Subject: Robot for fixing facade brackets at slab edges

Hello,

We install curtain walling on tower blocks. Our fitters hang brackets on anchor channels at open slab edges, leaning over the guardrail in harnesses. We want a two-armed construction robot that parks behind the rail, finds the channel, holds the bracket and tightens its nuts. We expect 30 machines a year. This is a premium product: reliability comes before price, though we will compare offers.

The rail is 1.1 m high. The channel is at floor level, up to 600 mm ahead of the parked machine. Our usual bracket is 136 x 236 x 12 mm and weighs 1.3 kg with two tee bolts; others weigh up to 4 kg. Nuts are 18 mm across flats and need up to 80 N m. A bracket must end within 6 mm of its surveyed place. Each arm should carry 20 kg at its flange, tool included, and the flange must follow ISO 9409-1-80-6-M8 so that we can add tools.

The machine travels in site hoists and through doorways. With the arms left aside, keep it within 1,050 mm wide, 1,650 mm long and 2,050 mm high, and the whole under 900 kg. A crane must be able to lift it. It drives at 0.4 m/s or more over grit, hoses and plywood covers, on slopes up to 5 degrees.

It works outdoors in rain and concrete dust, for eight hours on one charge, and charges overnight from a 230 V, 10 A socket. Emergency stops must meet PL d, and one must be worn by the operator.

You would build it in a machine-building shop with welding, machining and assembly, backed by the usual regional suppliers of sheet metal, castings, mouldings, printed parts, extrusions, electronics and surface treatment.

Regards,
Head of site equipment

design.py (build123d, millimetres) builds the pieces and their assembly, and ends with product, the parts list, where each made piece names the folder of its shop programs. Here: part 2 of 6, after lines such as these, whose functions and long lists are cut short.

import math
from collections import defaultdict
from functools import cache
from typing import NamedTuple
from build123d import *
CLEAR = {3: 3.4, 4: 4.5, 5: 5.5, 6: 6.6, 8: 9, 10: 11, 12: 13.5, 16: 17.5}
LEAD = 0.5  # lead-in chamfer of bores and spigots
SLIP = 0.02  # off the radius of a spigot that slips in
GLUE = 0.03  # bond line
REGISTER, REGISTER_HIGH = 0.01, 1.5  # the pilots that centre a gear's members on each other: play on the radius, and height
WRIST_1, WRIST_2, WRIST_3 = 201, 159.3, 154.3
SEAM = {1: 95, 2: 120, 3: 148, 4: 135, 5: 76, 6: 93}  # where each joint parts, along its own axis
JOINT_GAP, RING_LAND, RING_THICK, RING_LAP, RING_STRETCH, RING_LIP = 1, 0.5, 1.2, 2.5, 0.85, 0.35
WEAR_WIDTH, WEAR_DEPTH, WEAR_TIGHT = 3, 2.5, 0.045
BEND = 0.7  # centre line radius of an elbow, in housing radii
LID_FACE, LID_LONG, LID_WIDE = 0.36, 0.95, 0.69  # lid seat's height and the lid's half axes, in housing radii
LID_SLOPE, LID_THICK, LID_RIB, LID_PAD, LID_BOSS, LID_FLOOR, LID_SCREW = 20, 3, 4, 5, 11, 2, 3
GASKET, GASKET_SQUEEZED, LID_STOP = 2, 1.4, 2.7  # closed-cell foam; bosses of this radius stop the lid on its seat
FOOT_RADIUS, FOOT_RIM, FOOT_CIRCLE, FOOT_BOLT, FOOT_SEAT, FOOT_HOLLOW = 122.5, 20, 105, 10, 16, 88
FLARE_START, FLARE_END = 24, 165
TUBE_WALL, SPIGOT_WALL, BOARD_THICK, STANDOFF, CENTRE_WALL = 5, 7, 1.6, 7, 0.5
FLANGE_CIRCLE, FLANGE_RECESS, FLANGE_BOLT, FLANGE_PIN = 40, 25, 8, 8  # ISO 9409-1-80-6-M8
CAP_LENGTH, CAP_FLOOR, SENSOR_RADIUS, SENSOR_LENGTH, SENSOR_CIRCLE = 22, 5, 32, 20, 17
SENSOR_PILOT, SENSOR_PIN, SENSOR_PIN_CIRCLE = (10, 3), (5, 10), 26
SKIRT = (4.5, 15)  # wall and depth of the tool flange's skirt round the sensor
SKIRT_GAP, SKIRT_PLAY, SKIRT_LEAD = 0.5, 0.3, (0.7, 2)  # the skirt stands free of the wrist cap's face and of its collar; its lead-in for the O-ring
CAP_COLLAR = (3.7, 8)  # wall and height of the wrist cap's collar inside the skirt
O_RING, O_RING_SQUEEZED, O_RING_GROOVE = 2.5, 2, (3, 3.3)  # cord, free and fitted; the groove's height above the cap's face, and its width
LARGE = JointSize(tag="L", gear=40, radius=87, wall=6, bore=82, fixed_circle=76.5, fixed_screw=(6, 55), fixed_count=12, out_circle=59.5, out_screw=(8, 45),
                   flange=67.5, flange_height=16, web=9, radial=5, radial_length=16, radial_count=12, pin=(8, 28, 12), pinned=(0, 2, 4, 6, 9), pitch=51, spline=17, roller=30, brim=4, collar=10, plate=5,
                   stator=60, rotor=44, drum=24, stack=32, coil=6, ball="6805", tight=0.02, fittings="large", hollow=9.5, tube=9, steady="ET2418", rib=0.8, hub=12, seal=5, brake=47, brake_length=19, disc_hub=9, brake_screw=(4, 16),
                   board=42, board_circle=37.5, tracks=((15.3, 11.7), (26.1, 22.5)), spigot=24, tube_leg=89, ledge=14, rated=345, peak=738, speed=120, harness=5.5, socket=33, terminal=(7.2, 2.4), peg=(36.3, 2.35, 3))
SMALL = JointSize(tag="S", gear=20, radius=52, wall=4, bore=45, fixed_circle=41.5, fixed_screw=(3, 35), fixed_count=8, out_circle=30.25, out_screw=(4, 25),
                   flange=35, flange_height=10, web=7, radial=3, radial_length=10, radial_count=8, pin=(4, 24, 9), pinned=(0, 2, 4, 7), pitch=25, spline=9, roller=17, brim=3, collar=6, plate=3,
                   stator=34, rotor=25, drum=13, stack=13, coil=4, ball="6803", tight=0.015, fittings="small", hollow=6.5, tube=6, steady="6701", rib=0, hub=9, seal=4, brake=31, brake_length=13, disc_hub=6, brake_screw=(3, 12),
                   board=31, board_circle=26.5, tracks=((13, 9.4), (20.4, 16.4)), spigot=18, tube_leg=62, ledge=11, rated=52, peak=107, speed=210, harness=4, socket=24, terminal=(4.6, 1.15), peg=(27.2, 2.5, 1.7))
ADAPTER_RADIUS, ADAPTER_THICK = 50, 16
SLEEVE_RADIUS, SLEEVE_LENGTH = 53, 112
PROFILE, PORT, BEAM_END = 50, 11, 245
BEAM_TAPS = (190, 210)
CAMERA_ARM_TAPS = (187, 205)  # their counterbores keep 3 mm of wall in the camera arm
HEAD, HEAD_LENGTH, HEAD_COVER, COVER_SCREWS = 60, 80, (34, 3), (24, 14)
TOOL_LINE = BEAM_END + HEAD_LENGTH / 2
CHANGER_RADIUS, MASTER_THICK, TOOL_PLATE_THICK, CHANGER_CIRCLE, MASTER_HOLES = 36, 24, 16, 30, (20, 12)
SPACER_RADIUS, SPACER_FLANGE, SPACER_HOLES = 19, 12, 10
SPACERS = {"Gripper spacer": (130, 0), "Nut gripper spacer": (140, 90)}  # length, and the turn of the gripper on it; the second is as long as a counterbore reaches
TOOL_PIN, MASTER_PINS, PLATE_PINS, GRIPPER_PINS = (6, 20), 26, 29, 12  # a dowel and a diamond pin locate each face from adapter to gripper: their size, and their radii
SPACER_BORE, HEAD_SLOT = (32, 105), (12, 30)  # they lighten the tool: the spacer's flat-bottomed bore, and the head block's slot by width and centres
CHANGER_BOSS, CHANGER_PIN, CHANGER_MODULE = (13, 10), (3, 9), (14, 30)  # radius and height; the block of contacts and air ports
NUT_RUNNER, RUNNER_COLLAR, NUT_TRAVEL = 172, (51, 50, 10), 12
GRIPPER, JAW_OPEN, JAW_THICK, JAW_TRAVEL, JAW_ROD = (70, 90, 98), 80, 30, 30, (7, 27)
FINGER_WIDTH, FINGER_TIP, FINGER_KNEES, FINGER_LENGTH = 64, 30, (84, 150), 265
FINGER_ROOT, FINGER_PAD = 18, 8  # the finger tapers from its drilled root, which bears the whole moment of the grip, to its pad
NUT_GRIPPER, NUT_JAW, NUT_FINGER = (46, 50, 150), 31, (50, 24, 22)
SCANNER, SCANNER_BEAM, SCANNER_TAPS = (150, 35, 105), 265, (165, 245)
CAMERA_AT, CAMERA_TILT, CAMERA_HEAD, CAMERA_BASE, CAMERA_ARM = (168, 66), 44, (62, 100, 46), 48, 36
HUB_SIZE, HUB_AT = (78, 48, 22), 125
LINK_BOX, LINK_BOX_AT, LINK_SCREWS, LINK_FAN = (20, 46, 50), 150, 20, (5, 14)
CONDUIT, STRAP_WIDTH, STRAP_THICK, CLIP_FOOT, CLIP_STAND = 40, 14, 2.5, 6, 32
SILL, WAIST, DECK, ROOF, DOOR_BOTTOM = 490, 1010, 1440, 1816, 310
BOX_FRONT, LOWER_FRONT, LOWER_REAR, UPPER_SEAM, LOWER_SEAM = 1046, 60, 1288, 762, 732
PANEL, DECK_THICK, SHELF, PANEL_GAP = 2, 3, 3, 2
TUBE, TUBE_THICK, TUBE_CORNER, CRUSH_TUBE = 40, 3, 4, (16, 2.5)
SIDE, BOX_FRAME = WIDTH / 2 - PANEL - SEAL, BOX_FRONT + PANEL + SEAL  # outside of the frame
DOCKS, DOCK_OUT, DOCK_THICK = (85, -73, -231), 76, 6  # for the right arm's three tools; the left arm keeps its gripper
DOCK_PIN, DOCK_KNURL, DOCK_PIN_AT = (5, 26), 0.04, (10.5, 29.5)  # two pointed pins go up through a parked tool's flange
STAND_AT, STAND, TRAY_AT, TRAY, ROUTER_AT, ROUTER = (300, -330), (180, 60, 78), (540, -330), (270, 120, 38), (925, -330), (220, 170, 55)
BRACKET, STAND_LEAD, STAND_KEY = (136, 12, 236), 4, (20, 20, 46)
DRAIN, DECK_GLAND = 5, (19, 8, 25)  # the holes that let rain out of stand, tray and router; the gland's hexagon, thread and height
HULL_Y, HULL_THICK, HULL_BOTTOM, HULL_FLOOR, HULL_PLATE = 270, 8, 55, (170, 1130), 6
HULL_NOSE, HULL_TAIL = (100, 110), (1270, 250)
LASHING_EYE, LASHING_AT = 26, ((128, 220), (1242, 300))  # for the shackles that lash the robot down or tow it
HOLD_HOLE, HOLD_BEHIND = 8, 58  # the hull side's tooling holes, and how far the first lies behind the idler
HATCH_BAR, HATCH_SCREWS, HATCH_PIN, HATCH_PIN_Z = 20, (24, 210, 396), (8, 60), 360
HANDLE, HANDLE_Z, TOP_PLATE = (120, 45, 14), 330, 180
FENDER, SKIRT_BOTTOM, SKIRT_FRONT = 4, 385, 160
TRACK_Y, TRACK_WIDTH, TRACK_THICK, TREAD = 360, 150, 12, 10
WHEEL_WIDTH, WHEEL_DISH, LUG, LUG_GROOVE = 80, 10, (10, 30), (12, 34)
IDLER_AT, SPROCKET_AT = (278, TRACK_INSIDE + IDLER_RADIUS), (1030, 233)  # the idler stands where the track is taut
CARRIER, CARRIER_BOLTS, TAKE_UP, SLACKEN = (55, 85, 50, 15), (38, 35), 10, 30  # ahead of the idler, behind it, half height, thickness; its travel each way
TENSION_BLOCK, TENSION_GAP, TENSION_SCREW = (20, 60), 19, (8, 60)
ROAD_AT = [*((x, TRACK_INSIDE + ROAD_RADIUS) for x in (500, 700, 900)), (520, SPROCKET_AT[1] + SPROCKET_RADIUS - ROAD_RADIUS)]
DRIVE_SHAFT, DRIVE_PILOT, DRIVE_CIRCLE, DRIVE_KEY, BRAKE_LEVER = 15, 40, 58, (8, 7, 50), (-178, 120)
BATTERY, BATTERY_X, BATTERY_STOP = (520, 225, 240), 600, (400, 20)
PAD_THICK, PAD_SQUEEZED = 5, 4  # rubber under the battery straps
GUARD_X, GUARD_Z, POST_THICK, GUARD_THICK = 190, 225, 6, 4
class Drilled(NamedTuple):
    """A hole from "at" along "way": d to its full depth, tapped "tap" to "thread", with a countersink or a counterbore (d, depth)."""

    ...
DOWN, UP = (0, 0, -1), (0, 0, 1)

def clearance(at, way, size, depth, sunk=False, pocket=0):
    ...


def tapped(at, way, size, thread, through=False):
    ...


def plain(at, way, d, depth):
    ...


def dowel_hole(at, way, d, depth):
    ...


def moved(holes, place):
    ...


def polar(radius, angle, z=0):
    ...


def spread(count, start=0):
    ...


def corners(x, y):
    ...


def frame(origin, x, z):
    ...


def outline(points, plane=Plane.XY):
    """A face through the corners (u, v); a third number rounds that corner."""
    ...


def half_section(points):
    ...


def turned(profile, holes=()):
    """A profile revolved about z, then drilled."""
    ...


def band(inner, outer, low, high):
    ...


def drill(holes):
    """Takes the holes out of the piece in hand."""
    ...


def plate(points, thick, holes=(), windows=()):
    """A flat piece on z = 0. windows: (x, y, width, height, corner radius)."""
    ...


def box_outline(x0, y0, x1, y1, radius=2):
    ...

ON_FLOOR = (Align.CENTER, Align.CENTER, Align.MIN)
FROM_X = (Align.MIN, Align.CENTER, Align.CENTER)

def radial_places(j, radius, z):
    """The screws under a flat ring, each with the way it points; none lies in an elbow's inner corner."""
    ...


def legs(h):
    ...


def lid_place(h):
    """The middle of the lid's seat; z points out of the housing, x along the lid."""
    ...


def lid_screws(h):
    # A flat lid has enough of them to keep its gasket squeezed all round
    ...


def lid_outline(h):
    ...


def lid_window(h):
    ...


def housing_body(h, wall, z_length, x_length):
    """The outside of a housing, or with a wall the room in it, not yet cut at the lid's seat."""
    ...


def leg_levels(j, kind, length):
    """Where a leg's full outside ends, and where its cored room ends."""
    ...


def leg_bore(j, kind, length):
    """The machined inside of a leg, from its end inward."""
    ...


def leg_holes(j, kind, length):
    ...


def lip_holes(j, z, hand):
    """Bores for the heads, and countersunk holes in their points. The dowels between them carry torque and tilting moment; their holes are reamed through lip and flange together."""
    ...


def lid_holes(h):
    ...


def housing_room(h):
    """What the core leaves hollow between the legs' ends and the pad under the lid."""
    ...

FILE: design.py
@cache
def make_housing(h):
    j = h.size
    with BuildPart() as housing:
        add(housing_body(h, 0, *(leg_levels(j, kind, length)[0] for kind, length, _ in legs(h))))
        split(bisect_by=Plane(lid_place(h)), keep=Keep.BOTTOM)
        for kind, length, place in legs(h):
            axis, end = Axis(place), leg_levels(j, kind, length)[0]
            if kind == "spigot":
                revolve(place * half_section([(0, end), (j.tube_seat - GLUE, end), (j.tube_seat - GLUE, end + j.spigot, 1), (0, end + j.spigot)]), axis)
            else:
                step, width = (j.radius - WEAR_DEPTH, WEAR_WIDTH) if kind == "module" else (j.land, j.ring)
                revolve(place * half_section(band(step, j.radius + 1, end - width, end)), axis, mode=Mode.SUBTRACT)
        add(housing_room(h), mode=Mode.SUBTRACT)
        for kind, length, place in legs(h):
            bore = leg_bore(j, kind, length)
            revolve(place * half_section([(0, bore[0][1]), *bore, (0, bore[-1][1])]), Axis(place), mode=Mode.SUBTRACT)
            drill(moved(leg_holes(j, kind, length), place))
        drill(moved(lid_holes(h), lid_place(h)))
    return housing.part


@cache
def make_lid(h):
    """The blue dome that completes an elbow's bend, or the flat grey lid of a tee; on z = 0, over its gasket."""
    r = h.size.radius
    with BuildPart() as lid:
        extrude(lid_outline(h), amount=LID_THICK if h.tee else r)
        if h.tee:
            fillet(lid.faces().sort_by(Axis.Z)[-1].edges(), 1.5)
            with PolarLocations(0, 2, 45, 180):  # ribs
                Box(2 * r - 26, 2, LID_RIB, align=(Align.CENTER, Align.CENTER, Align.MAX))
        else:
            pivot = -BEND * r * math.sqrt(2) - round(LID_FACE * r) - GASKET_SQUEEZED
            crown = lambda wall: Face(Wire([Edge.make_three_point_arc((0, r - wall, pivot + BEND * r), (0, 0, pivot + BEND * r + r - wall), (0, wall - r, pivot + BEND * r)),
                                            Edge.make_line((0, wall - r, pivot + BEND * r), (0, r - wall, pivot + BEND * r))]))
            dome = lambda wall: Solid.revolve(crown(wall).rotate(Axis((0, 0, pivot), (0, 1, 0)), -60), 120, Axis((0, 0, pivot), (0, 1, 0)))
            add(dome(0), mode=Mode.INTERSECT)
            add(dome(LID_THICK) & Solid.extrude(lid_window(h), (0, 0, r)), mode=Mode.SUBTRACT)
        with Locations(*lid_screws(h)):
            Cylinder(LID_STOP, GASKET_SQUEEZED, align=(Align.CENTER, Align.CENTER, Align.MAX))
        drill([Drilled((x, y, r), DOWN, CLEAR[LID_SCREW], r + GASKET_SQUEEZED, pocket=(6.2, r - LID_FLOOR)) for x, y, _ in lid_screws(h)])
    return lid.part


@cache
def make_lid_gasket(h):
    with BuildPart() as gasket:
        with BuildSketch():
            add(lid_outline(h))
            add(lid_window(h), mode=Mode.SUBTRACT)
            with Locations(*[p[:2] for p in lid_screws(h)]):
                Circle(LID_STOP + 0.1, mode=Mode.SUBTRACT)
        extrude(amount=GASKET)
    return gasket.part


def tube_length(root, tip, link):
    return link - root.tube_leg - tip.tube_leg


def arm_tube_profile(root, tip, link):
    """Flared at its root, straight from there on."""
    length, bore, wide = tube_length(root, tip, link), tip.land - TUBE_WALL, root.land - TUBE_WALL
    flare = lambda a, b: [(round(a + (b - a) * f, 1), round(FLARE_START + 4 + (FLARE_END - FLARE_START - 4) * t)) for t, f in ((0, 0), (0.12, 0.07), (0.55, 0.68), (0.78, 0.91), (1, 1))]
    return [(root.tube_seat, 0, LEAD), (root.land, 0, 0.3), *flare(root.land, tip.land), (tip.land, length, 0.3), (tip.tube_seat, length, LEAD), (tip.tube_seat, length - tip.spigot - 2),
            (bore, length - tip.spigot - 2), *flare(wide, bore)[::-1], (root.tube_seat, FLARE_START + 4)]


def arm_tube_holes(root, tip, link):
    ends = ((root, root.ring / 2 + RING_LAP), (tip, tube_length(root, tip, link) - tip.ring / 2 - RING_LAP))
    return [clearance(p, way, j.radial, TUBE_WALL, sunk=True) for j, z in ends for p, way in radial_places(j, j.land, z)]


def make_arm_tube(root, tip, link):
    return turned(arm_tube_profile(root, tip, link), arm_tube_holes(root, tip, link))


def foot_profile():
    j, top = LARGE, SEAM[1]
    stop = top - j.flange_height
    return [(FOOT_HOLLOW, 0, 1), (FOOT_RADIUS, 0, 1), (FOOT_RADIUS, FOOT_RIM), (FOOT_CIRCLE + 7, FOOT_RIM + 6), (j.land, stop - 3), (j.land, top, 0.3), (j.flange, top, LEAD), (j.flange, stop), (j.flange - 1, stop),
            (j.flange - 1, stop - 12), (FOOT_HOLLOW, 12)]


def foot_bolts(z):
    return [polar(FOOT_CIRCLE, a, z) for a in spread(6)]


def foot_pin(z):
    return polar(FOOT_CIRCLE, 30, z)


def foot_holes():
    return [clearance(p, DOWN, FOOT_BOLT, 65, pocket=65 - FOOT_SEAT) for p in foot_bolts(65)]


def make_arm_foot():
    return turned(foot_profile(), [*foot_holes(), *lip_holes(LARGE, SEAM[1] - LARGE.ring / 2, -1), dowel_hole(foot_pin(0), UP, 8, 12)])


def sensor_screws(z):
    return [polar(SENSOR_CIRCLE, a, z) for a in spread(8, 22.5)]


def sensor_pin(z):
    return SENSOR_PIN_CIRCLE, 0, z


PIN_TIGHT = 0.02  # a p6 shank in an H7 hole. The force sensor's pins are a light fit, which spares the sensor the press


def make_diamond_pin(d, length, tight=PIN_TIGHT):
    """Its head bears on two lands along y, so that it clocks a piece which a pilot or a dowel centres."""
    shank = (d + tight) / 2
    with BuildPart() as pin:
        revolve(half_section([(0, 0), (shank, 0, LEAD), (shank, length / 2), (d / 2 - SLIP, length / 2), (d / 2 - SLIP, length, LEAD), (0, length)]), Axis.Z)
        with BuildSketch(Plane.XY.offset(length / 2)):
            Circle(d)
            Polygon((0.35 * d, 0), (0, 0.8 * d), (-0.35 * d, 0), (0, -0.8 * d), align=None, mode=Mode.SUBTRACT)
        extrude(amount=length / 2, mode=Mode.SUBTRACT)
    return pin.part


SKIRT_BORE = SMALL.land - SKIRT[0]


def wrist_cap_profile():
    j, collar, top = SMALL, SKIRT_BORE - SKIRT_PLAY, CAP_LENGTH + CAP_COLLAR[1]
    return [(SENSOR_PILOT[0], CAP_LENGTH - CAP_FLOOR), (j.flange - 1, CAP_LENGTH - CAP_FLOOR), (j.flange - 1, j.flange_height), (j.flange, j.flange_height), (j.flange, 0, LEAD), (j.land, 0, 0.3), (j.land, CAP_LENGTH, 0.3),
            (collar, CAP_LENGTH), (collar, top, LEAD), (collar - CAP_COLLAR[0], top, 0.3), (collar - CAP_COLLAR[0], CAP_LENGTH), (SENSOR_PILOT[0], CAP_LENGTH, LEAD)]


def o_ring_groove():
    """The radius of its floor, and the heights of its walls."""
    return SKIRT_BORE - O_RING_SQUEEZED, CAP_LENGTH + O_RING_GROOVE[0], CAP_LENGTH + sum(O_RING_GROOVE)


def wrist_cap_holes():
    return [*(clearance(p, DOWN, 5, CAP_FLOOR) for p in sensor_screws(CAP_LENGTH)), *lip_holes(SMALL, SMALL.ring / 2, 1),
            Drilled(sensor_pin(CAP_LENGTH), DOWN, SENSOR_PIN[0], CAP_FLOOR, reamed=True)]


def make_wrist_cap():
    floor, low, high = o_ring_groove()
    with BuildPart() as cap:
        revolve(half_section(wrist_cap_profile()), Axis.Z)
        revolve(half_section([(floor, low), (SKIRT_BORE, low), (SKIRT_BORE, high), (floor, high)]), Axis.Z, mode=Mode.SUBTRACT)
        drill(wrist_cap_holes())
    return cap.part


def make_flange_o_ring():
    """It closes the gap between wrist cap and tool flange. Soft and squeezed radially, it puts no preload on the force sensor."""
    floor, low, high = o_ring_groove()
    with BuildPart() as ring:
        with Locations((0, 0, (low + high) / 2)):
            Torus(floor + O_RING_SQUEEZED / 2, O_RING / 2)
    return ring.part


def force_sensor_holes():
    return [tapped(p, way, 5, 8.5)._replace(depth=8.6, blind=False, d=5) for z, way in ((CAP_LENGTH, UP), (CAP_LENGTH + SENSOR_LENGTH, DOWN)) for p in sensor_screws(z)]


def make_force_sensor():
    """A pilot and a diamond pin on each face centre and clock the tool flange."""
    pilot, high, top = SENSOR_PILOT[0] - REGISTER, SENSOR_PILOT[1], CAP_LENGTH + SENSOR_LENGTH
    pins = [plain(sensor_pin(z), way, SENSOR_PIN[0], SENSOR_PIN[1] / 2) for z, way in ((CAP_LENGTH, UP), (top, DOWN))]
    return turned([(0, CAP_LENGTH - high), (pilot, CAP_LENGTH - high, LEAD), (pilot, CAP_LENGTH), (SENSOR_RADIUS, CAP_LENGTH, LEAD), (SENSOR_RADIUS, top, LEAD), (pilot, top), (pilot, top + high, LEAD), (0, top + high)],
                  [*force_sensor_holes(), *pins])


FLANGE_FACE = WRIST_3 - SEAM[6]


def tool_flange_profile():
    seat, hem, r = CAP_LENGTH + SENSOR_LENGTH, CAP_LENGTH + SKIRT_GAP, SMALL.land
    return [(SENSOR_PILOT[0], seat, LEAD), (SENSOR_RADIUS + 1, seat), (SENSOR_RADIUS + 1, CAP_LENGTH + SKIRT[1], LEAD), (SKIRT_BORE, CAP_LENGTH + SKIRT[1]),
            (SKIRT_BORE, hem + SKIRT_LEAD[1]), (SKIRT_BORE + SKIRT_LEAD[0], hem), (r, hem, 0.3), (r, FLANGE_FACE, 1), (FLANGE_RECESS, FLANGE_FACE, LEAD),
            (FLANGE_RECESS, FLANGE_FACE - 6), (SENSOR_PILOT[0], FLANGE_FACE - 6)]


def flange_bolts(z):
    return [polar(FLANGE_CIRCLE, a, z) for a in spread(6, 30)]


def tool_flange_holes():
    floor = FLANGE_FACE - 6
    return [*(tapped(p, DOWN, FLANGE_BOLT, 16) for p in flange_bolts(FLANGE_FACE)), dowel_hole((FLANGE_CIRCLE, 0, FLANGE_FACE), DOWN, FLANGE_PIN, 12),
            *(clearance(p, DOWN, 5, floor - CAP_LENGTH - SENSOR_LENGTH, pocket=5) for p in sensor_screws(floor)),
            dowel_hole(sensor_pin(CAP_LENGTH + SENSOR_LENGTH), UP, SENSOR_PIN[0], SENSOR_PIN[1] / 2 + 1.5)]


def make_tool_flange():
    return turned(tool_flange_profile(), tool_flange_holes())


@cache
def make_strap(radius):
    """A hook and loop band about z, with the foot of the conduit's clip on +x."""
    with BuildPart() as strap:
        with BuildSketch():
            Circle(radius + STRAP_THICK)
            with Locations((radius + CLIP_FOOT - 5, 0)):
                Rectangle(10, 22)
            Circle(radius, mode=Mode.SUBTRACT)
        extrude(amount=STRAP_WIDTH / 2, both=True)
    return strap.part


@cache
def make_conduit_clip():
    """A ring about z that swivels on its foot, which lies toward -x."""
    with BuildPart() as clip:
        with BuildSketch():
            Circle(CONDUIT / 2 + 4.5)
            with Locations((CLIP_FOOT - CLIP_STAND + 5, 0)):
                Rectangle(10, 14)
            Circle(CONDUIT / 2 + 1.5, mode=Mode.SUBTRACT)
        extrude(amount=STRAP_WIDTH / 2, both=True)
    return clip.part

# ================================================================ tools
def ports(z):
    return [(x, y, z) for x, y in corners(PORT, PORT)]


def changer_circle(z):
    return [polar(CHANGER_CIRCLE, a, z) for a in spread(4)]


def changer_pins(z):
    return [polar(CHANGER_CIRCLE - 4, a, z) for a in (45, 225)]


def beam_pins(z):
    return [(0, y, z) for y in (-PORT, PORT)]


def master_pins(z):
    return [(x, 0, z) for x in (-MASTER_PINS, MASTER_PINS)]


def plate_pins(z):
    return [polar(PLATE_PINS, a, z) for a in (135, 315)]


def gripper_pins(z):
    return [(x, 0, z) for x in (-GRIPPER_PINS, GRIPPER_PINS)]


def pin_holes(points, way, through=0):
    d, length = TOOL_PIN
    return [Drilled(p, way, d, through, reamed=True) if through else dowel_hole(p, way, d, length / 2 + 1.5) for p in points]


def park_holes(z, way, depth, play=0.2):
    """For the pins of a dock, in the frame of a tool."""
    return [plain((DOCK_PIN_AT[0], side * DOCK_PIN_AT[1], z), way, DOCK_PIN[0] + play, depth) for side in (1, -1)]


def sleeve_places(radius):
    return [(polar(radius, a, ADAPTER_THICK / 2), polar(-1, a)) for a in (120, 300)]


def beam_adapter_profile():
    return [(6, -5), (FLANGE_RECESS - SLIP, -5, LEAD), (FLANGE_RECESS - SLIP, 0), (ADAPTER_RADIUS, 0, LEAD), (ADAPTER_RADIUS, ADAPTER_THICK, LEAD), (6, ADAPTER_THICK)]


def beam_adapter_holes():
    return [*(clearance(p, DOWN, FLANGE_BOLT, ADAPTER_THICK) for p in flange_bolts(ADAPTER_THICK)), *(clearance(p, UP, 6, ADAPTER_THICK + 5, pocket=7) for p in ports(-5)),
            Drilled((FLANGE_CIRCLE, 0, ADAPTER_THICK), DOWN, FLANGE_PIN, ADAPTER_THICK, reamed=True), *pin_holes(beam_pins(ADAPTER_THICK), DOWN), *(tapped(p, way, 4, 9) for p, way in sleeve_places(ADAPTER_RADIUS))]


def make_beam_adapter():
    return turned(beam_adapter_profile(), beam_adapter_holes())


def make_sleeve():
    with BuildPart() as sleeve:
        revolve(half_section([(ADAPTER_RADIUS + 0.2, 0), (SLEEVE_RADIUS, 0), (SLEEVE_RADIUS, SLEEVE_LENGTH, 1.5), (0, SLEEVE_LENGTH), (0, SLEEVE_LENGTH - 3), (ADAPTER_RADIUS + 0.2, SLEEVE_LENGTH - 3)]), Axis.Z)
        Box(PROFILE + 0.8, PROFILE + 0.8, SLEEVE_LENGTH, align=ON_FLOOR, mode=Mode.SUBTRACT)
        drill([clearance(p, way, 4, 4) for p, way in sleeve_places(SLEEVE_RADIUS)])
    return sleeve.part


SLOT_FLOOR, SLOT_WIDE, PROFILE_WALL, PROFILE_CORE = 16, 13, 2.5, 6


def profile_outline():
    """A light 50 x 50 tee-slot section."""
    half = PROFILE / 2
    lip = half - PROFILE_WALL
    slot = [(half, 4), (lip, 4), (lip, SLOT_WIDE), (SLOT_FLOOR + 2, SLOT_WIDE), (SLOT_FLOOR, SLOT_WIDE - 2)]
    side = [(half - 1, -half), (half, 1 - half), *((x, -y) for x, y in slot), *reversed(slot)]
    return [p for c, s in ((1, 0), (0, 1), (-1, 0), (0, -1)) for x, y in side for p in [(x * c - y * s, x * s + y * c)]]


def profile_voids():
    near, far = SLOT_WIDE + PROFILE_WALL, PROFILE / 2 - PROFILE_WALL
    return [corners(PROFILE_CORE, PROFILE_CORE), *([(x + u, y + v) for u, v in corners((far - near) / 2, (far - near) / 2)] for x, y in corners((far + near) / 2, (far + near) / 2))]


def tool_beam_holes():
    length = BEAM_END - ADAPTER_THICK
    return [*(tapped(p, way, 6, 20) for z, way in ((0, UP), (length, DOWN)) for p in ports(z)), *pin_holes(beam_pins(0), UP), *pin_holes(beam_pins(length), DOWN),
            *(tapped((-SLOT_FLOOR, 0, h.at[2] - ADAPTER_THICK), (1, 0, 0), 4, SLOT_FLOOR - PROFILE_CORE, through=True) for h in link_box_holes()),
            *(tapped((side * SLOT_FLOOR, 0, z - ADAPTER_THICK), (-side, 0, 0), 6, SLOT_FLOOR - PROFILE_CORE, through=True) for side, taps in ((1, CAMERA_ARM_TAPS), (-1, BEAM_TAPS)) for z in taps),
            tapped((SLOT_FLOOR, 0, HUB_AT - ADAPTER_THICK), (-1, 0, 0), 6, SLOT_FLOOR - PROFILE_CORE, through=True)]


def scanner_beam_holes():
    return [*(tapped(p, UP, 6, 20) for p in ports(0)), *pin_holes(beam_pins(0), UP), *(tapped((0, -SLOT_FLOOR, z), (0, 1, 0), 6, SLOT_FLOOR - PROFILE_CORE, through=True) for z in SCANNER_TAPS)]


def slotted_beam(length, holes):
    with BuildPart() as beam:
        with BuildSketch():
            add(outline(profile_outline()))
            add([outline(void) for void in profile_voids()], mode=Mode.SUBTRACT)
        extrude(amount=length)
        drill(holes)
    return beam.part


def make_tool_beam():
    return slotted_beam(BEAM_END - ADAPTER_THICK, tool_beam_holes())


def make_scanner_beam():
    return slotted_beam(SCANNER_BEAM, scanner_beam_holes())


def head_screw_holes():
    return [clearance(p, DOWN, 6, HEAD_LENGTH, pocket=7) for p in ports(HEAD_LENGTH)]


def master_screw_holes():
    return [clearance((-HEAD / 2, y, HEAD_LENGTH / 2 + z), (1, 0, 0), 5, HEAD, pocket=8) for y, z in corners(*MASTER_HOLES)]


def head_block_holes():
    return [*head_screw_holes(), *master_screw_holes(), *pin_holes(beam_pins(0), UP), *pin_holes([(HEAD / 2, 0, HEAD_LENGTH / 2 + z) for z, _, _ in master_pins(0)], (-1, 0, 0)),
            *(tapped((-HEAD / 2, y, HEAD_LENGTH / 2 + z), (1, 0, 0), 4, 9) for z, y in corners(*COVER_SCREWS))]


def make_head_block():
    with BuildPart() as block:
        Box(HEAD, HEAD, HEAD_LENGTH, align=ON_FLOOR)
        with BuildSketch(Plane.YZ), Locations((0, HEAD_LENGTH / 2)):
            SlotCenterToCenter(HEAD_SLOT[1], HEAD_SLOT[0], rotation=90)
        extrude(amount=HEAD / 2, both=True, mode=Mode.SUBTRACT)
        drill(head_block_holes())
    return block.part


def make_head_cover():
    """It closes the head block's slot and the counterbores of the changer's screws."""
    radius, thick = HEAD_COVER
    with BuildPart() as cover:
        Cylinder(radius, thick, align=ON_FLOOR)
        drill(screw_holes(corners(*COVER_SCREWS), thick, 4))
    return cover.part


def master_threads():
    return [tapped((z, y, 0), UP, 5, 10) for y, z in corners(*MASTER_HOLES)]


def changer_module(thick):
    """The block on a changer's side whose spring contacts and air ports meet those of the other half."""
    with Locations((0, CHANGER_RADIUS + CHANGER_MODULE[0] / 2 - 3, 0)):
        add(Solid.make_box(CHANGER_MODULE[1], CHANGER_MODULE[0], thick, Plane((-CHANGER_MODULE[1] / 2, -CHANGER_MODULE[0] / 2, 0))))


def air_ports(radius):
    """Those that lock and unlock the changer."""
    return [polar(radius, a, MASTER_THICK / 2) for a in (-98, -82)]


def make_changer_master():
    """The boss passes the tool plate's mouth, and two pins clock the plate. The piston and the balls that it drives out behind the mouth are left out"""
    top, (boss, high) = MASTER_THICK, CHANGER_BOSS
    with BuildPart() as master:
        revolve(half_section([(0, 0), (CHANGER_RADIUS, 0, 1), (CHANGER_RADIUS, top, 1), (boss, top), (boss, top + high, 3), (0, top + high)]), Axis.Z)
        changer_module(top)
        with Locations(*changer_pins(top)):
            add(Solid.revolve(half_section([(0, 0), (CHANGER_PIN[0], 0), (CHANGER_PIN[0], CHANGER_PIN[1], 2), (0, CHANGER_PIN[1])]), 360, Axis.Z))
        drill([*master_threads(), *pin_holes(master_pins(0), UP), *(Drilled(p, (x, y, 0), 5, 4, blind=True) for p, (x, y, _) in zip(air_ports(CHANGER_RADIUS), air_ports(-1)))])
    return master.part


def tool_plate_threads():
    return [tapped(p, DOWN, 5, 10) for p in changer_circle(TOOL_PLATE_THICK)]


def make_tool_plate():
    mouth, deep = CHANGER_BOSS[0] + 0.05, CHANGER_BOSS[1] + 1
    with BuildPart() as tool_plate:
        revolve(half_section([(mouth, 0, 1), (CHANGER_RADIUS, 0, 1), (CHANGER_RADIUS, TOOL_PLATE_THICK, 1), (0, TOOL_PLATE_THICK), (0, deep), (mouth + 2, deep), (mouth + 2, 5), (mouth, 3)]), Axis.Z)
        changer_module(TOOL_PLATE_THICK)
        drill([*tool_plate_threads(), *pin_holes(plate_pins(TOOL_PLATE_THICK), DOWN), *(plain(p, UP, 2 * CHANGER_PIN[0] + 0.05, CHANGER_PIN[1] + 1) for p in changer_pins(0)), *park_holes(TOOL_PLATE_THICK, DOWN, 10, 0.5)])
    return tool_plate.part


def changer_screw_holes():
    return [clearance(p, DOWN, 5, SPACER_FLANGE, pocket=5) for p in changer_circle(SPACER_FLANGE)]


def tool_foot_holes(parks=True):
    """Beside its screws, a tool's flange takes the pins of its tool plate, and those of its dock if it has one."""
    return [*pin_holes(plate_pins(0), UP, SPACER_FLANGE), *park_holes(0, UP, SPACER_FLANGE) * parks]


def spacer_end(piece):
    """The frame of the gripper on this spacer."""
    length, turn = SPACERS[piece]
    return Pos(0, 0, length) * Rot(0, 0, turn)


def spacer_profile(piece):
    length, _ = SPACERS[piece]
    return [(0, 0), (CHANGER_RADIUS, 0, LEAD), (CHANGER_RADIUS, SPACER_FLANGE, LEAD), (SPACER_RADIUS, SPACER_FLANGE), (SPACER_RADIUS, length, LEAD), (0, length)]


def spacer_holes(piece):
    """All but those of the changer's screws."""
    end = [*(tapped((0, y, 0), DOWN, 6, 14) for y in (SPACER_HOLES, -SPACER_HOLES)), *pin_holes(gripper_pins(0), DOWN)]
    return [*moved(end, spacer_end(piece)), plain((0, 0, 0), UP, *SPACER_BORE), *tool_foot_holes(parks=piece == "Nut gripper spacer")]


def make_gripper_spacer(piece):
    return turned(spacer_profile(piece), [*changer_screw_holes(), *spacer_holes(piece)])


def scanner_foot_profile():
    return [(5, 0), (CHANGER_RADIUS, 0, LEAD), (CHANGER_RADIUS, SPACER_FLANGE, LEAD), (5, SPACER_FLANGE)]


def scanner_foot_holes():
    return [*changer_screw_holes(), *(clearance(p, UP, 6, SPACER_FLANGE, pocket=6.5) for p in ports(0)), *pin_holes(beam_pins(0), UP, SPACER_FLANGE), *tool_foot_holes()]


def make_scanner_foot():
    return turned(scanner_foot_profile(), scanner_foot_holes())


def make_scanner():
    """In the frame of its beam; it looks along -x."""
    length, thick, high = SCANNER
    middle = sum(SCANNER_TAPS) / 2 + 3
    with BuildPart() as scanner:
        with Locations((-12, -PROFILE / 2 - thick / 2, middle)):
            Box(high, thick, length)
        fillet(scanner.edges().filter_by(Axis.Y), 6)
        with Locations(*[(-12 - high / 2, -PROFILE / 2 - thick / 2, middle + z) for z in (-42, 42)]):
            Box(3, 22, 40, mode=Mode.SUBTRACT)
        with BuildSketch(Plane.XZ.offset(PROFILE / 2 + thick)):  # the seam round its cover
            with Locations((-12, middle)):
                RectangleRounded(high - 10, length - 10, 4)
                RectangleRounded(high - 12, length - 12, 3, mode=Mode.SUBTRACT)
        extrude(amount=-0.6, mode=Mode.SUBTRACT)
        drill([clearance((0, -PROFILE / 2 - thick, z), (0, 1, 0), 6, thick, pocket=13) for z in SCANNER_TAPS])
    return scanner.part


def make_range_camera():
    with BuildPart() as camera:
        with Locations((-PROFILE / 2 - 15, 0, sum(BEAM_TAPS) / 2 + 8)):
            Box(30, 90, 56)
        fillet(camera.edges().filter_by(Axis.X), 6)
        with Locations((-PROFILE / 2 - 30, 0, BEAM_TAPS[1] + 15)):
            Box(2, 76, 12, mode=Mode.SUBTRACT)
        drill([clearance((-PROFILE / 2 - 30, 0, z), (1, 0, 0), 6, 30, pocket=8) for z in BEAM_TAPS])
    return camera.part


def link_box_holes():
    return [clearance((-PROFILE / 2 - LINK_BOX[0], 0, LINK_BOX_AT + z), (1, 0, 0), 4, LINK_BOX[0], pocket=12) for z in (-LINK_SCREWS, LINK_SCREWS)]


def make_link_box():
    """It puts the range camera on the Ethernet."""
    (thick, wide, high), (boss, fan) = LINK_BOX, LINK_FAN
    with BuildPart() as link:
        with Locations((-PROFILE / 2 - thick, 0, LINK_BOX_AT)):
            Box(thick, wide, high, align=FROM_X)
        fillet(link.edges().filter_by(Axis.X), 3)
        with BuildSketch(Plane((-PROFILE / 2 - thick, 0, LINK_BOX_AT), x_dir=UP, z_dir=(1, 0, 0))):  # the grille of its fan
            Circle(fan)
            Circle(boss, mode=Mode.SUBTRACT)
            for turn in (45, -45):
                Rectangle(2 * fan + 2, 2, rotation=turn, mode=Mode.SUBTRACT)
        extrude(amount=3, mode=Mode.SUBTRACT)
        drill(link_box_holes())
    return link.part


def tool_hub_holes():
    return [clearance((PROFILE / 2 + HUB_SIZE[0], 0, HUB_AT), (-1, 0, 0), 6, HUB_SIZE[0], pocket=HUB_SIZE[0] - 12)]


def make_tool_hub():
    with BuildPart() as hub:
        with Locations((PROFILE / 2, 0, HUB_AT)):
            Box(*HUB_SIZE, align=FROM_X)
        fillet(hub.edges().filter_by(Axis.Z).group_by(Axis.X)[-1], 10)
        with Locations(*[(PROFILE / 2, 0, HUB_AT + z) for z in (-7.5, 7.5)]):  # two tongues in the beam's slot
            Box(5, 7.8, 7)
        drill(tool_hub_holes())
    return hub.part


CHANGER = frame((HEAD / 2, 0, TOOL_LINE), UP, (1, 0, 0))
CAMERA = Pos(CAMERA_AT[0], 0, CAMERA_AT[1]) * Rot(0, 90 - CAMERA_TILT, 0)  # z along the line of sight
CAMERA_WALL = 8


def camera_screws(z):
    return [(x, 0, z) for x in (-8, 8)]


def make_camera_arm():
    long, wide, thick = CAMERA_HEAD
    with BuildPart() as arm:
        extrude(outline([(PROFILE / 2, 178), (PROFILE / 2, 220), (103, 213, 10), (165, 75), (137, 58), (86, 178, 10)], Plane.XZ), amount=CAMERA_ARM / 2, both=True)
        with Locations(CAMERA):
            Box(thick, wide, long)
        fillet(arm.edges().filter_by(Axis(CAMERA)).filter_by(lambda e: abs(e.center().Y) > wide / 2 - 1), 8)
        for y in (-CAMERA_BASE / 2, CAMERA_BASE / 2):
            holes = [Drilled((0, 0, long / 2 + 20), DOWN, 30.6, long + 20 - CAMERA_WALL), *(clearance(p, UP, 3, CAMERA_WALL) for p in camera_screws(-long / 2)), plain((0, 0, -long / 2), UP, 6, CAMERA_WALL)]
            drill(moved(holes, CAMERA * Pos(0, y, 0)))
        drill(moved([plain((u, side * wide / 2, v), (0, -side, 0), 4, (wide - CAMERA_BASE) / 2) for side in (1, -1) for u, v in corners(7, 11)], CAMERA))  # open into the cameras' bores, to let their heat out
        drill([clearance((140, 0, z), (-1, 0, 0), 6, 140 - PROFILE / 2, pocket=140 - PROFILE / 2 - 12) for z in CAMERA_ARM_TAPS])
    return arm.part


def camera_threads():
    return [tapped(p, UP, 3, 6) for p in camera_screws(0)]


def make_camera():
    body = CAMERA_HEAD[0] - CAMERA_WALL + 1
    return turned([(0, 0), (15, 0, 1), (15, body), (20, body), (20, body + 48), (18, body + 48), (18, body + 40), (0, body + 40)], camera_threads())


def gripper_screw_holes(length):
    return [clearance((0, y, length), DOWN, 6, length, pocket=length - 14) for y in (SPACER_HOLES, -SPACER_HOLES)]


def make_gripper_body():
    """z from the spacer's end; the jaws run along x on four rods."""
    long, wide, high = GRIPPER
    with BuildPart() as gripper:
        Box(high, wide, long, align=ON_FLOOR)
        chamfer(gripper.edges().filter_by(Axis.X), 4)
        side_holes = [Drilled((x, side * wide / 2, long / 2), (0, -side, 0), 9, 8, blind=True) for side in (1, -1) for x in (-high / 4, high / 4)]
        drill([*gripper_screw_holes(long), *pin_holes(gripper_pins(0), UP), *side_holes, *(plain((-high / 2, y, long / 2 + z), (1, 0, 0), 2 * JAW_ROD[0] + 0.1, high) for y, z in corners(JAW_ROD[1], 16))])
    return gripper.part


def finger_screws():
    return corners(20, 20)


def jaw_threads():
    return [tapped((JAW_OPEN + JAW_THICK, y, GRIPPER[0] / 2 + z), (-1, 0, 0), 6, 13) for y, z in finger_screws()]


def make_gripper_jaw():
    long, wide, _ = GRIPPER
    with BuildPart() as jaw:
        with Locations((JAW_OPEN, 0, long / 2)):
            Box(JAW_THICK, wide, long, align=FROM_X)
        chamfer(jaw.edges().filter_by(Axis.X), 4)
        with BuildSketch(Plane.YZ.offset(JAW_OPEN)):
            with Locations((JAW_ROD[1], long / 2 + 16), (JAW_ROD[1], long / 2 - 16)):
                Circle(JAW_ROD[0])
        extrude(amount=-GRIPPER[2])
        drill(jaw_threads())
    return jaw.part


def finger_outline():
    """x from the gripper's middle, y along the finger."""
    root, tip = JAW_OPEN + JAW_THICK, FINGER_TIP
    return [(root, 0), (root + FINGER_ROOT, 0, 2), (root + FINGER_ROOT, FINGER_KNEES[0] + 6, 30), (tip + FINGER_PAD, FINGER_KNEES[1] + 5, 40), (tip + FINGER_PAD, FINGER_LENGTH, 4),
            (tip, FINGER_LENGTH, 2), (tip, FINGER_KNEES[1], 54), (root, FINGER_KNEES[0], 16)]


def finger_holes():
    x, middle = JAW_OPEN + JAW_THICK + FINGER_ROOT, GRIPPER[0] / 2
    return [*(clearance((x, middle + u, v), (-1, 0, 0), 6, FINGER_ROOT, pocket=8) for u, v in finger_screws()),
            *(plain((x, middle + u, v), (-1, 0, 0), 12, FINGER_ROOT) for u, v in ((0, 0), (0, 20), (0, -20), (20, 0), (-20, 0), (36, 0), (36, 20), (36, -20))),
            *(plain((FINGER_TIP + FINGER_PAD, FINGER_LENGTH - back, 0), (-1, 0, 0), 8, FINGER_PAD) for back in (12, 44))]


def make_bracket_finger():
    with BuildPart() as finger:
        extrude(outline(finger_outline()), amount=FINGER_WIDTH / 2, both=True)
        drill(finger_holes())
    return finger.part

def make_nut_gripper():
    long, wide, across = NUT_GRIPPER
    with BuildPart() as gripper:
        Box(across, wide, long, align=ON_FLOOR)
        with Locations((0, 0, long)):
            Box(across - 16, 12.1, 20, mode=Mode.SUBTRACT)
        for z in (11, 27):  # the throttles of its two air ports
            add(Solid.revolve(half_section([(0, 0), (4, 0), (4, 8), (6, 8), (6, 20), (4.5, 20), (4.5, 28, 1), (0, 28)]), 360, Axis.Z).moved(frame((across / 2, 12, z), UP, (1, 0, 0))))
        marks = [Drilled((way * x, side * wide / 2, z), (0, -side, 0), d, 6, blind=True) for side in (1, -1) for way in (1, -1) for x, z, d in ((55, 36, 7), (62, 14, 3))]
        drill([*gripper_screw_holes(long), *pin_holes(gripper_pins(0), UP), *marks])
    return gripper.part


def nut_finger_screws(z):
    return [(NUT_JAW + x, 0, z) for x in (20, 29)]


def nut_jaw_threads():
    return [tapped(p, DOWN, 4, 7.5)._replace(depth=8.5) for p in nut_finger_screws(NUT_GRIPPER[0] + 2)]


def make_nut_jaw():
    with BuildPart() as jaw:
        with Locations((NUT_JAW - 10, 0, NUT_GRIPPER[0] - 3.95)):
            Box(44, 12, 11.9, align=FROM_X)
        drill(nut_jaw_threads())
    return jaw.part


def nut_finger_outline():
    long, _, thick = NUT_FINGER
    return [(-thick / 2, 0), (33, 0), (33, 6), (thick / 2, 6, 5), (thick / 2, long - 12), (thick / 2 - 6, long), (-thick / 2, long)]


def nut_finger_holes():
    long, _, thick = NUT_FINGER
    return [*(clearance((x - NUT_JAW, 6, 0), (0, -1, 0), 4, 6) for x, _, _ in nut_finger_screws(0)), *(plain((thick / 2, long - 17, z), (-1, 0, 0), 6, thick) for z in (5, -5))]


def make_nut_finger():
    with BuildPart() as finger:
        extrude(outline(nut_finger_outline()), amount=NUT_FINGER[1] / 2, both=True)
        drill(nut_finger_holes())
    return finger.part


def make_nut_runner():
    wide, low, thick = RUNNER_COLLAR
    with BuildPart() as runner:
        revolve(half_section([(0, 0), (CHANGER_RADIUS, 0, LEAD), (CHANGER_RADIUS, SPACER_FLANGE), (SPACER_RADIUS, SPACER_FLANGE), (SPACER_RADIUS, low), (25, low + 2), (25, 110), (17, 150), (17, NUT_RUNNER, 2),
                              (8.05, NUT_RUNNER), (8.05, NUT_RUNNER - 30), (0, NUT_RUNNER - 30)]), Axis.Z)
        with BuildSketch(Plane.XY.offset(low)):  # the flange between motor and gearbox
            RectangleRounded(wide, wide, 8)
        extrude(amount=thick)
        drill([*changer_screw_holes(), *tool_foot_holes()])
    return runner.part


def make_nut_socket():
    with BuildPart() as socket:
        revolve(half_section([(0, -29.9), (8, -29.9), (8, 0.5), (12, 0.5), (12, 76), (0, 76)]), Axis.Z)
        with BuildSketch(Plane.XY.offset(76)):
            RegularPolygon(9.1, 6, major_radius=False)
        extrude(amount=-40, mode=Mode.SUBTRACT)
    return socket.part


def dock_holes():
    return [clearance((DOCK_OUT + BOX_FRAME - BOX_FRONT + TUBE / 2, y, DOCK_THICK), DOWN, 6, DOCK_THICK) for y in (-35, 35)]


def dock_pin_holes():
    return [Drilled((DOCK_PIN_AT[0], side * DOCK_PIN_AT[1], DOCK_THICK), DOWN, DOCK_PIN[0], DOCK_THICK, reamed=True) for side in (1, -1)]


def make_dock_pin():
    d, length = DOCK_PIN
    knurl = d / 2 + DOCK_KNURL
    return turned([(0, 0), (knurl, 0, 0.5), (knurl, DOCK_THICK), (d / 2, DOCK_THICK), (d / 2, length - 4), (0.8, length), (0, length)])


def make_tool_dock(neck, corner):
    """A fork for a neck of this half width."""
    slot = neck + 0.5
    return plate([(-45, -50, 6), (DOCK_OUT + 42, -50, 4), (DOCK_OUT + 42, 50, 4), (-45, 50, 6), (-45, slot + 6, 2), (-30, slot, 10), (slot, slot, corner), (slot, -slot, corner), (-30, -slot, 10), (-45, -slot - 6, 2)],
                 DOCK_THICK, [*dock_holes(), *dock_pin_holes()])


def stand_holes(z):
    return [(x, 0, z) for x in (-25, 25)]


def drain(x, y, floor, depth):
    """From the side at y inward, level with a floor."""
    return plain((x, y, floor + DRAIN / 2 - 0.5), (0, -math.copysign(1, y), 0), DRAIN, depth)


def make_bracket_stand():
    long, wide, high = STAND
    with BuildPart() as stand:
        Box(long, wide, high, align=ON_FLOOR)
        fillet(stand.edges().filter_by(Axis.Z), 4)
        with Locations((0, 0, 26)):
            Box(long - 90, wide, high, align=ON_FLOOR, mode=Mode.SUBTRACT)
        with Locations((0, 0, 14)):
            Box(BRACKET[0] + 1, BRACKET[1] + 1, high, align=ON_FLOOR, mode=Mode.SUBTRACT)
        with BuildSketch(Plane.XY.offset(high)):  # the lead-in
            Rectangle(BRACKET[0] + 1 + 2 * STAND_LEAD, BRACKET[1] + 1 + 2 * STAND_LEAD)
        extrude(amount=-1.5 * STAND_LEAD, taper=math.degrees(math.atan(1 / 1.5)), mode=Mode.SUBTRACT)
        with Locations((0, wide / 2 - STAND_KEY[1] / 2, 0)):  # the tee bolt of a bracket that is turned round lands on this key
            Box(*STAND_KEY, align=ON_FLOOR)
        drill([*(clearance(p, DOWN, 5, 26, pocket=20) for p in stand_holes(26)), *(drain(x, wide / 2, 6, wide / 2) for x, _, _ in stand_holes(0))])
    return stand.part


def make_facade_bracket():
    wide, thick, high = BRACKET
    with BuildPart() as bracket:
        Box(wide, thick, high, align=ON_FLOOR)
        with Locations((0, -thick / 2, 30), (0, -thick / 2, high - 36)):
            Box(16, 30, 30, align=(Align.CENTER, Align.MAX, Align.CENTER))
    return bracket.part


def make_bolt_tray():
    long, wide, high = TRAY
    with BuildPart() as tray:
        extrude(outline([(-long / 2, 0), (long / 2, 0), (long / 2, high), (-long / 2 + 75, high), (-long / 2 + 75, high / 2), (-long / 2, high / 2)], Plane.XZ), amount=wide / 2, both=True)
        with Locations((0, 0, 4)):
            Box(long - 8, wide - 8, high, align=ON_FLOOR, mode=Mode.SUBTRACT)
        drill([*(clearance(p, DOWN, 5, 4) for p in stand_holes(4)), *(drain(x, y, 4, 8) for x, y in corners(long / 2 - 10, wide / 2))])
    return tray.part


def make_router():
    long, wide, high = ROUTER
    with BuildPart() as router:
        Box(long, wide, high, align=ON_FLOOR)
        fillet(router.edges().filter_by(Axis.Z), 25)
        chamfer(router.faces().sort_by(Axis.Z)[-1].edges(), 14)
        for start, way, length in (((-long / 2 + 5, 20, 38), (-1, 0.3, 0.05), 110), ((-long / 2 + 20, 55, 48), (-1, 0.4, 0.4), 70), ((-50, 0, 50), UP, 32), ((30, -20, 50), UP, 28)):
            add(Solid.make_cylinder(4, length, Plane(start, z_dir=way)))
        drill([h for x, y, _ in stand_holes(0) for h in (clearance((x, y + 25, high), DOWN, 5, high, pocket=high - 6), drain(x, wide / 2, 6, wide / 2 - 25))])
    return router.part


# ================================================================ undercarriage (x and z of the robot are x and y of its upright plates)
def drive_bolts(z=0):
    return [polar(DRIVE_CIRCLE, a, z) for a in spread(4, 45)]


def hull_side_outline():
    return [(LOWER_FRONT, SILL), (LOWER_FRONT, SILL - 60), (HULL_NOSE[0], SILL - 100), HULL_NOSE, (HULL_FLOOR[0], HULL_BOTTOM), (HULL_FLOOR[1], HULL_BOTTOM), HULL_TAIL, (HULL_TAIL[0], SKIRT_BOTTOM), (LOWER_REAR - PANEL, SKIRT_BOTTOM + 20), (LOWER_REAR - PANEL, SILL)]


def hull_side_holds():
    """For the screws that hold the plate while its edges are broken. The idler's carrier and the gearmotor's flange cover them"""
    x, z = SPROCKET_AT
    return [(IDLER_AT[0] + HOLD_BEHIND, IDLER_AT[1]), (x, z + DRIVE_CIRCLE), (x, z - DRIVE_CIRCLE)]


def make_hull_side():
    x, z = SPROCKET_AT
    holes = [*(clearance((u, v, HULL_THICK), DOWN, 16, HULL_THICK) for u, v in ROAD_AT), plain((x, z, HULL_THICK), DOWN, 2 * DRIVE_PILOT + 0.4, HULL_THICK),
             *(clearance((x + u, z + v, HULL_THICK), DOWN, 10, HULL_THICK) for u, v, _ in drive_bolts()), *(plain((u, v, HULL_THICK), DOWN, LASHING_EYE, HULL_THICK) for u, v in LASHING_AT),
             *(plain((u, v, HULL_THICK), DOWN, HOLD_HOLE, HULL_THICK) for u, v in hull_side_holds())]
    slot = lambda u, v, size: (IDLER_AT[0] + u + (SLACKEN - TAKE_UP) / 2, IDLER_AT[1] + v, SLACKEN + TAKE_UP + CLEAR[size], CLEAR[size], CLEAR[size] / 2 - 0.25)
    return plate(hull_side_outline(), HULL_THICK, holes, [slot(0, 0, 16), *(slot(u, v, 10) for u, v in corners(*CARRIER_BOLTS))])


def carrier_holes():
    ahead, _, _, thick = CARRIER
    return [clearance((0, 0, thick), DOWN, 16, thick), *(tapped((u, v, thick), DOWN, 10, thick, through=True) for u, v in corners(*CARRIER_BOLTS)),
            tapped((-ahead, 0, thick / 2), (1, 0, 0), TENSION_SCREW[0], TENSION_SCREW[1] - TENSION_BLOCK[0] - TENSION_GAP + TAKE_UP + 1)]


def make_idler_carrier():
    """It spreads the idler's moment over the hull's side. A screw draws it forward until the track is taut; then five screws clamp it."""
    ahead, behind, half, thick = CARRIER
    return plate(box_outline(-ahead, -half, behind, half, 8), thick, carrier_holes())


def tension_block_holes():
    return [clearance((-TENSION_BLOCK[0] / 2, 0, CARRIER[3] / 2), (1, 0, 0), TENSION_SCREW[0], TENSION_BLOCK[0])]


def make_tension_block():
    return plate(corners(TENSION_BLOCK[0] / 2, TENSION_BLOCK[1] / 2), CARRIER[3], tension_block_holes())


HULL_INSIDE = HULL_Y - HULL_THICK
HATCH_WIDE, HATCH_HIGH, HATCH_FOOT = 2 * (HULL_INSIDE - 1), SILL - 1 - HULL_BOTTOM - 2 * HULL_PLATE, HULL_BOTTOM + HULL_PLATE
STRAP_X, STRAP_FOOT, STRAP_PLATE, STRAP_WIDE = (BATTERY_X - BATTERY[0] / 2, BATTERY_X + BATTERY[0] / 2), 40, 4, 50
STRAP_Y = BATTERY[1] / 2


def strap_bolts():
    return [(STRAP_X[0] - STRAP_FOOT + 14, y) for y in (STRAP_Y, -STRAP_Y)] + [(STRAP_X[1] + STRAP_FOOT - 14, y) for y in (STRAP_Y, -STRAP_Y)]


def hull_floor_holes():
    return [tapped((x, y, HULL_PLATE), DOWN, 6, HULL_PLATE, through=True) for x, y in strap_bolts()]


def hull_floor_outline():
    return [(HULL_FLOOR[0], -HULL_INSIDE), (HULL_FLOOR[1], -HULL_INSIDE), (HULL_FLOOR[1], HULL_INSIDE), (HULL_FLOOR[0], HULL_INSIDE)]


def make_hull_floor():
    return plate(hull_floor_outline(), HULL_PLATE, hull_floor_holes())


def hatch_screws():
    return [(side * (HULL_INSIDE - HATCH_BAR / 2), z) for side in (1, -1) for z in HATCH_SCREWS]


def handle_screws():
    return [(side * HANDLE[0] / 2, HANDLE_Z) for side in (1, -1)]


def hatch_outline():
    return box_outline(-HATCH_WIDE / 2, 0, HATCH_WIDE / 2, HATCH_HIGH)


def make_hull_end():
    """A hatch: the batteries leave by the front one, the gearmotors by the rear one. Unscrewed, it hangs on two long pins."""
    pins = [plain((side * (HULL_INSIDE - HATCH_BAR / 2), HATCH_PIN_Z, HULL_PLATE), DOWN, HATCH_PIN[0] + 0.6, HULL_PLATE) for side in (1, -1)]
    return plate(hatch_outline(), HULL_PLATE, [*screw_holes(hatch_screws(), HULL_PLATE, 8), *screw_holes(handle_screws(), HULL_PLATE, 6), *pins])


def bow(span, high, thick):
    """The side of a bow handle that stands on y = 0."""
    out, inner = (span + thick) / 2, (span - thick) / 2
    return [(-out, 0), (-inner, 0), (-inner, high - thick, 6), (inner, high - thick, 6), (inner, 0), (out, 0), (out, high, 6 + thick), (-out, high, 6 + thick)]


def handle_threads():
    return [tapped((x, 0, 0), UP, 6, 12) for x, _ in handle_screws()]


def make_handle():
    with BuildPart() as handle:
        extrude(outline(bow(*HANDLE), Plane.XZ), amount=HANDLE[2] / 2, both=True)
        drill(handle_threads())
    return handle.part


def make_hull_top():
    """Closes the cabinet's underside ahead of the front hatch and behind the rear one."""
    return plate(corners(TOP_PLATE / 2, HULL_INSIDE), HULL_PLATE)


def hatch_bar_holes():
    return [tapped((HATCH_BAR / 2, 0, z), (-1, 0, 0), 8, HATCH_BAR, through=True) for z in HATCH_SCREWS] + [Drilled((HATCH_BAR / 2, 0, HATCH_PIN_Z), (-1, 0, 0), HATCH_PIN[0], HATCH_BAR, reamed=True)]


def make_hatch_bar():
    with BuildPart() as bar:
        Box(HATCH_BAR, HATCH_BAR, HATCH_HIGH, align=ON_FLOOR)
        drill(hatch_bar_holes())
    return bar.part


def make_battery_stop():
    return plate(corners(BATTERY_STOP[0] / 2, BATTERY_STOP[1] / 2), HULL_PLATE)


def make_bumper():
    return square_tube(HATCH_WIDE)


def bent_section(path, thick, radius, plane):
    """The section of a strip that is bent square at the corners of its middle line."""
    middle = radius + thick / 2
    with BuildSketch() as section:
        with BuildLine():
            FilletPolyline(*path, radius=middle)
        trace(line_width=thick)
    return plane * section.sketch


def battery_strap_path():
    foot, top, half = STRAP_PLATE / 2, BATTERY[2] + PAD_SQUEEZED + STRAP_PLATE / 2, BATTERY[0] / 2 + STRAP_PLATE / 2 + 0.5
    return [(-BATTERY[0] / 2 - STRAP_FOOT, foot), (-half, foot), (-half, top), (half, top), (half, foot), (BATTERY[0] / 2 + STRAP_FOOT, foot)]


def make_battery_strap():
    with BuildPart() as strap:
        extrude(bent_section(battery_strap_path(), STRAP_PLATE, STRAP_PLATE, Plane.XZ), amount=STRAP_WIDE / 2, both=True)
        drill([clearance((x - BATTERY_X, 0, STRAP_PLATE), DOWN, 6, STRAP_PLATE) for x, _ in strap_bolts()[::2]])
    return strap.part


def make_battery_pad():
    return plate(corners(BATTERY[0] / 2 - 20, STRAP_WIDE / 2), PAD_THICK)


def battery_poles(z):
    return [(BATTERY[0] / 2 - 50, y, BATTERY[2] + z) for y in (-70, 70)]


def make_battery():
    long, wide, high = BATTERY
    with BuildPart() as battery:
        Box(long, wide, high, align=ON_FLOOR)
        fillet(battery.edges().filter_by(Axis.Y), 8)
        with Locations(*battery_poles(0)):
            Cylinder(10, 14, align=ON_FLOOR)
        for y in (-70, 70):  # the handles by which it is drawn out
            extrude(outline(bow(*HANDLE), Plane((-long / 2, y, high / 2), x_dir=UP, z_dir=(0, -1, 0))), amount=HANDLE[2] / 2, both=True)
    return battery.part


CROSS_X = (200, LOWER_SEAM, LOWER_REAR - PANEL - TUBE / 2)  # the cabinet's three sills
SILL_BOLT_Y = 330


def guard_holes():
    return [(GUARD_X, z) for z in (SKIRT_BOTTOM + 20, SKIRT_BOTTOM + 50)]


def guard_screws():
    return [(GUARD_X, GUARD_Z + z) for z in (-14, 14)]


@cache
def make_fender(side):
    """Covers the track, and carries the cabinet."""
    path = [(side * HULL_Y, SILL - FENDER / 2), (side * (SIDE - FENDER / 2), SILL - FENDER / 2), (side * (SIDE - FENDER / 2), SKIRT_BOTTOM)]
    with BuildPart() as fender:
        extrude(bent_section(path, FENDER, FENDER, Plane.YZ.offset(LOWER_FRONT)), amount=LOWER_REAR - PANEL - LOWER_FRONT, dir=(1, 0, 0))
        with Locations((LOWER_FRONT, side * SIDE, SILL - 100)):
            Box(2 * (SKIRT_FRONT - LOWER_FRONT), 40, 220, mode=Mode.SUBTRACT)
        drill([*(clearance((x, side * SILL_BOLT_Y, SILL), DOWN, 10, FENDER) for x in CROSS_X), *(clearance((x, side * SIDE, z), (0, -side, 0), 8, FENDER) for x, z in guard_holes())])
    return fender.part


def guard_post_holes():
    return [*(clearance((x, z, POST_THICK), DOWN, 8, POST_THICK) for x, z in guard_holes()), *(tapped((x, z, POST_THICK), DOWN, 6, POST_THICK, through=True) for x, z in guard_screws())]


def make_guard_post():
    return plate(box_outline(GUARD_X - 25, GUARD_Z - 45, GUARD_X + 25, SKIRT_BOTTOM + 65, 5), POST_THICK, guard_post_holes())


def make_track_guard():
    return plate([(GUARD_X - 20, GUARD_Z - 30, 5), (GUARD_X + 155, GUARD_Z - 30, 5), (GUARD_X + 155, GUARD_Z, 10), (GUARD_X + 110, GUARD_Z + 30, 20), (GUARD_X - 20, GUARD_Z + 30, 5)],
                 GUARD_THICK, screw_holes(guard_screws(), GUARD_THICK, 6))


AXLE_IN = TRACK_Y - HULL_Y - WHEEL_WIDTH / 2 + WHEEL_DISH  # from the hull to the inner bearing
HUB = WHEEL_WIDTH - 2 * WHEEL_DISH
END_WASHER = 8  # it bridges a bearing's or the sprocket's bore under the end screw's preload
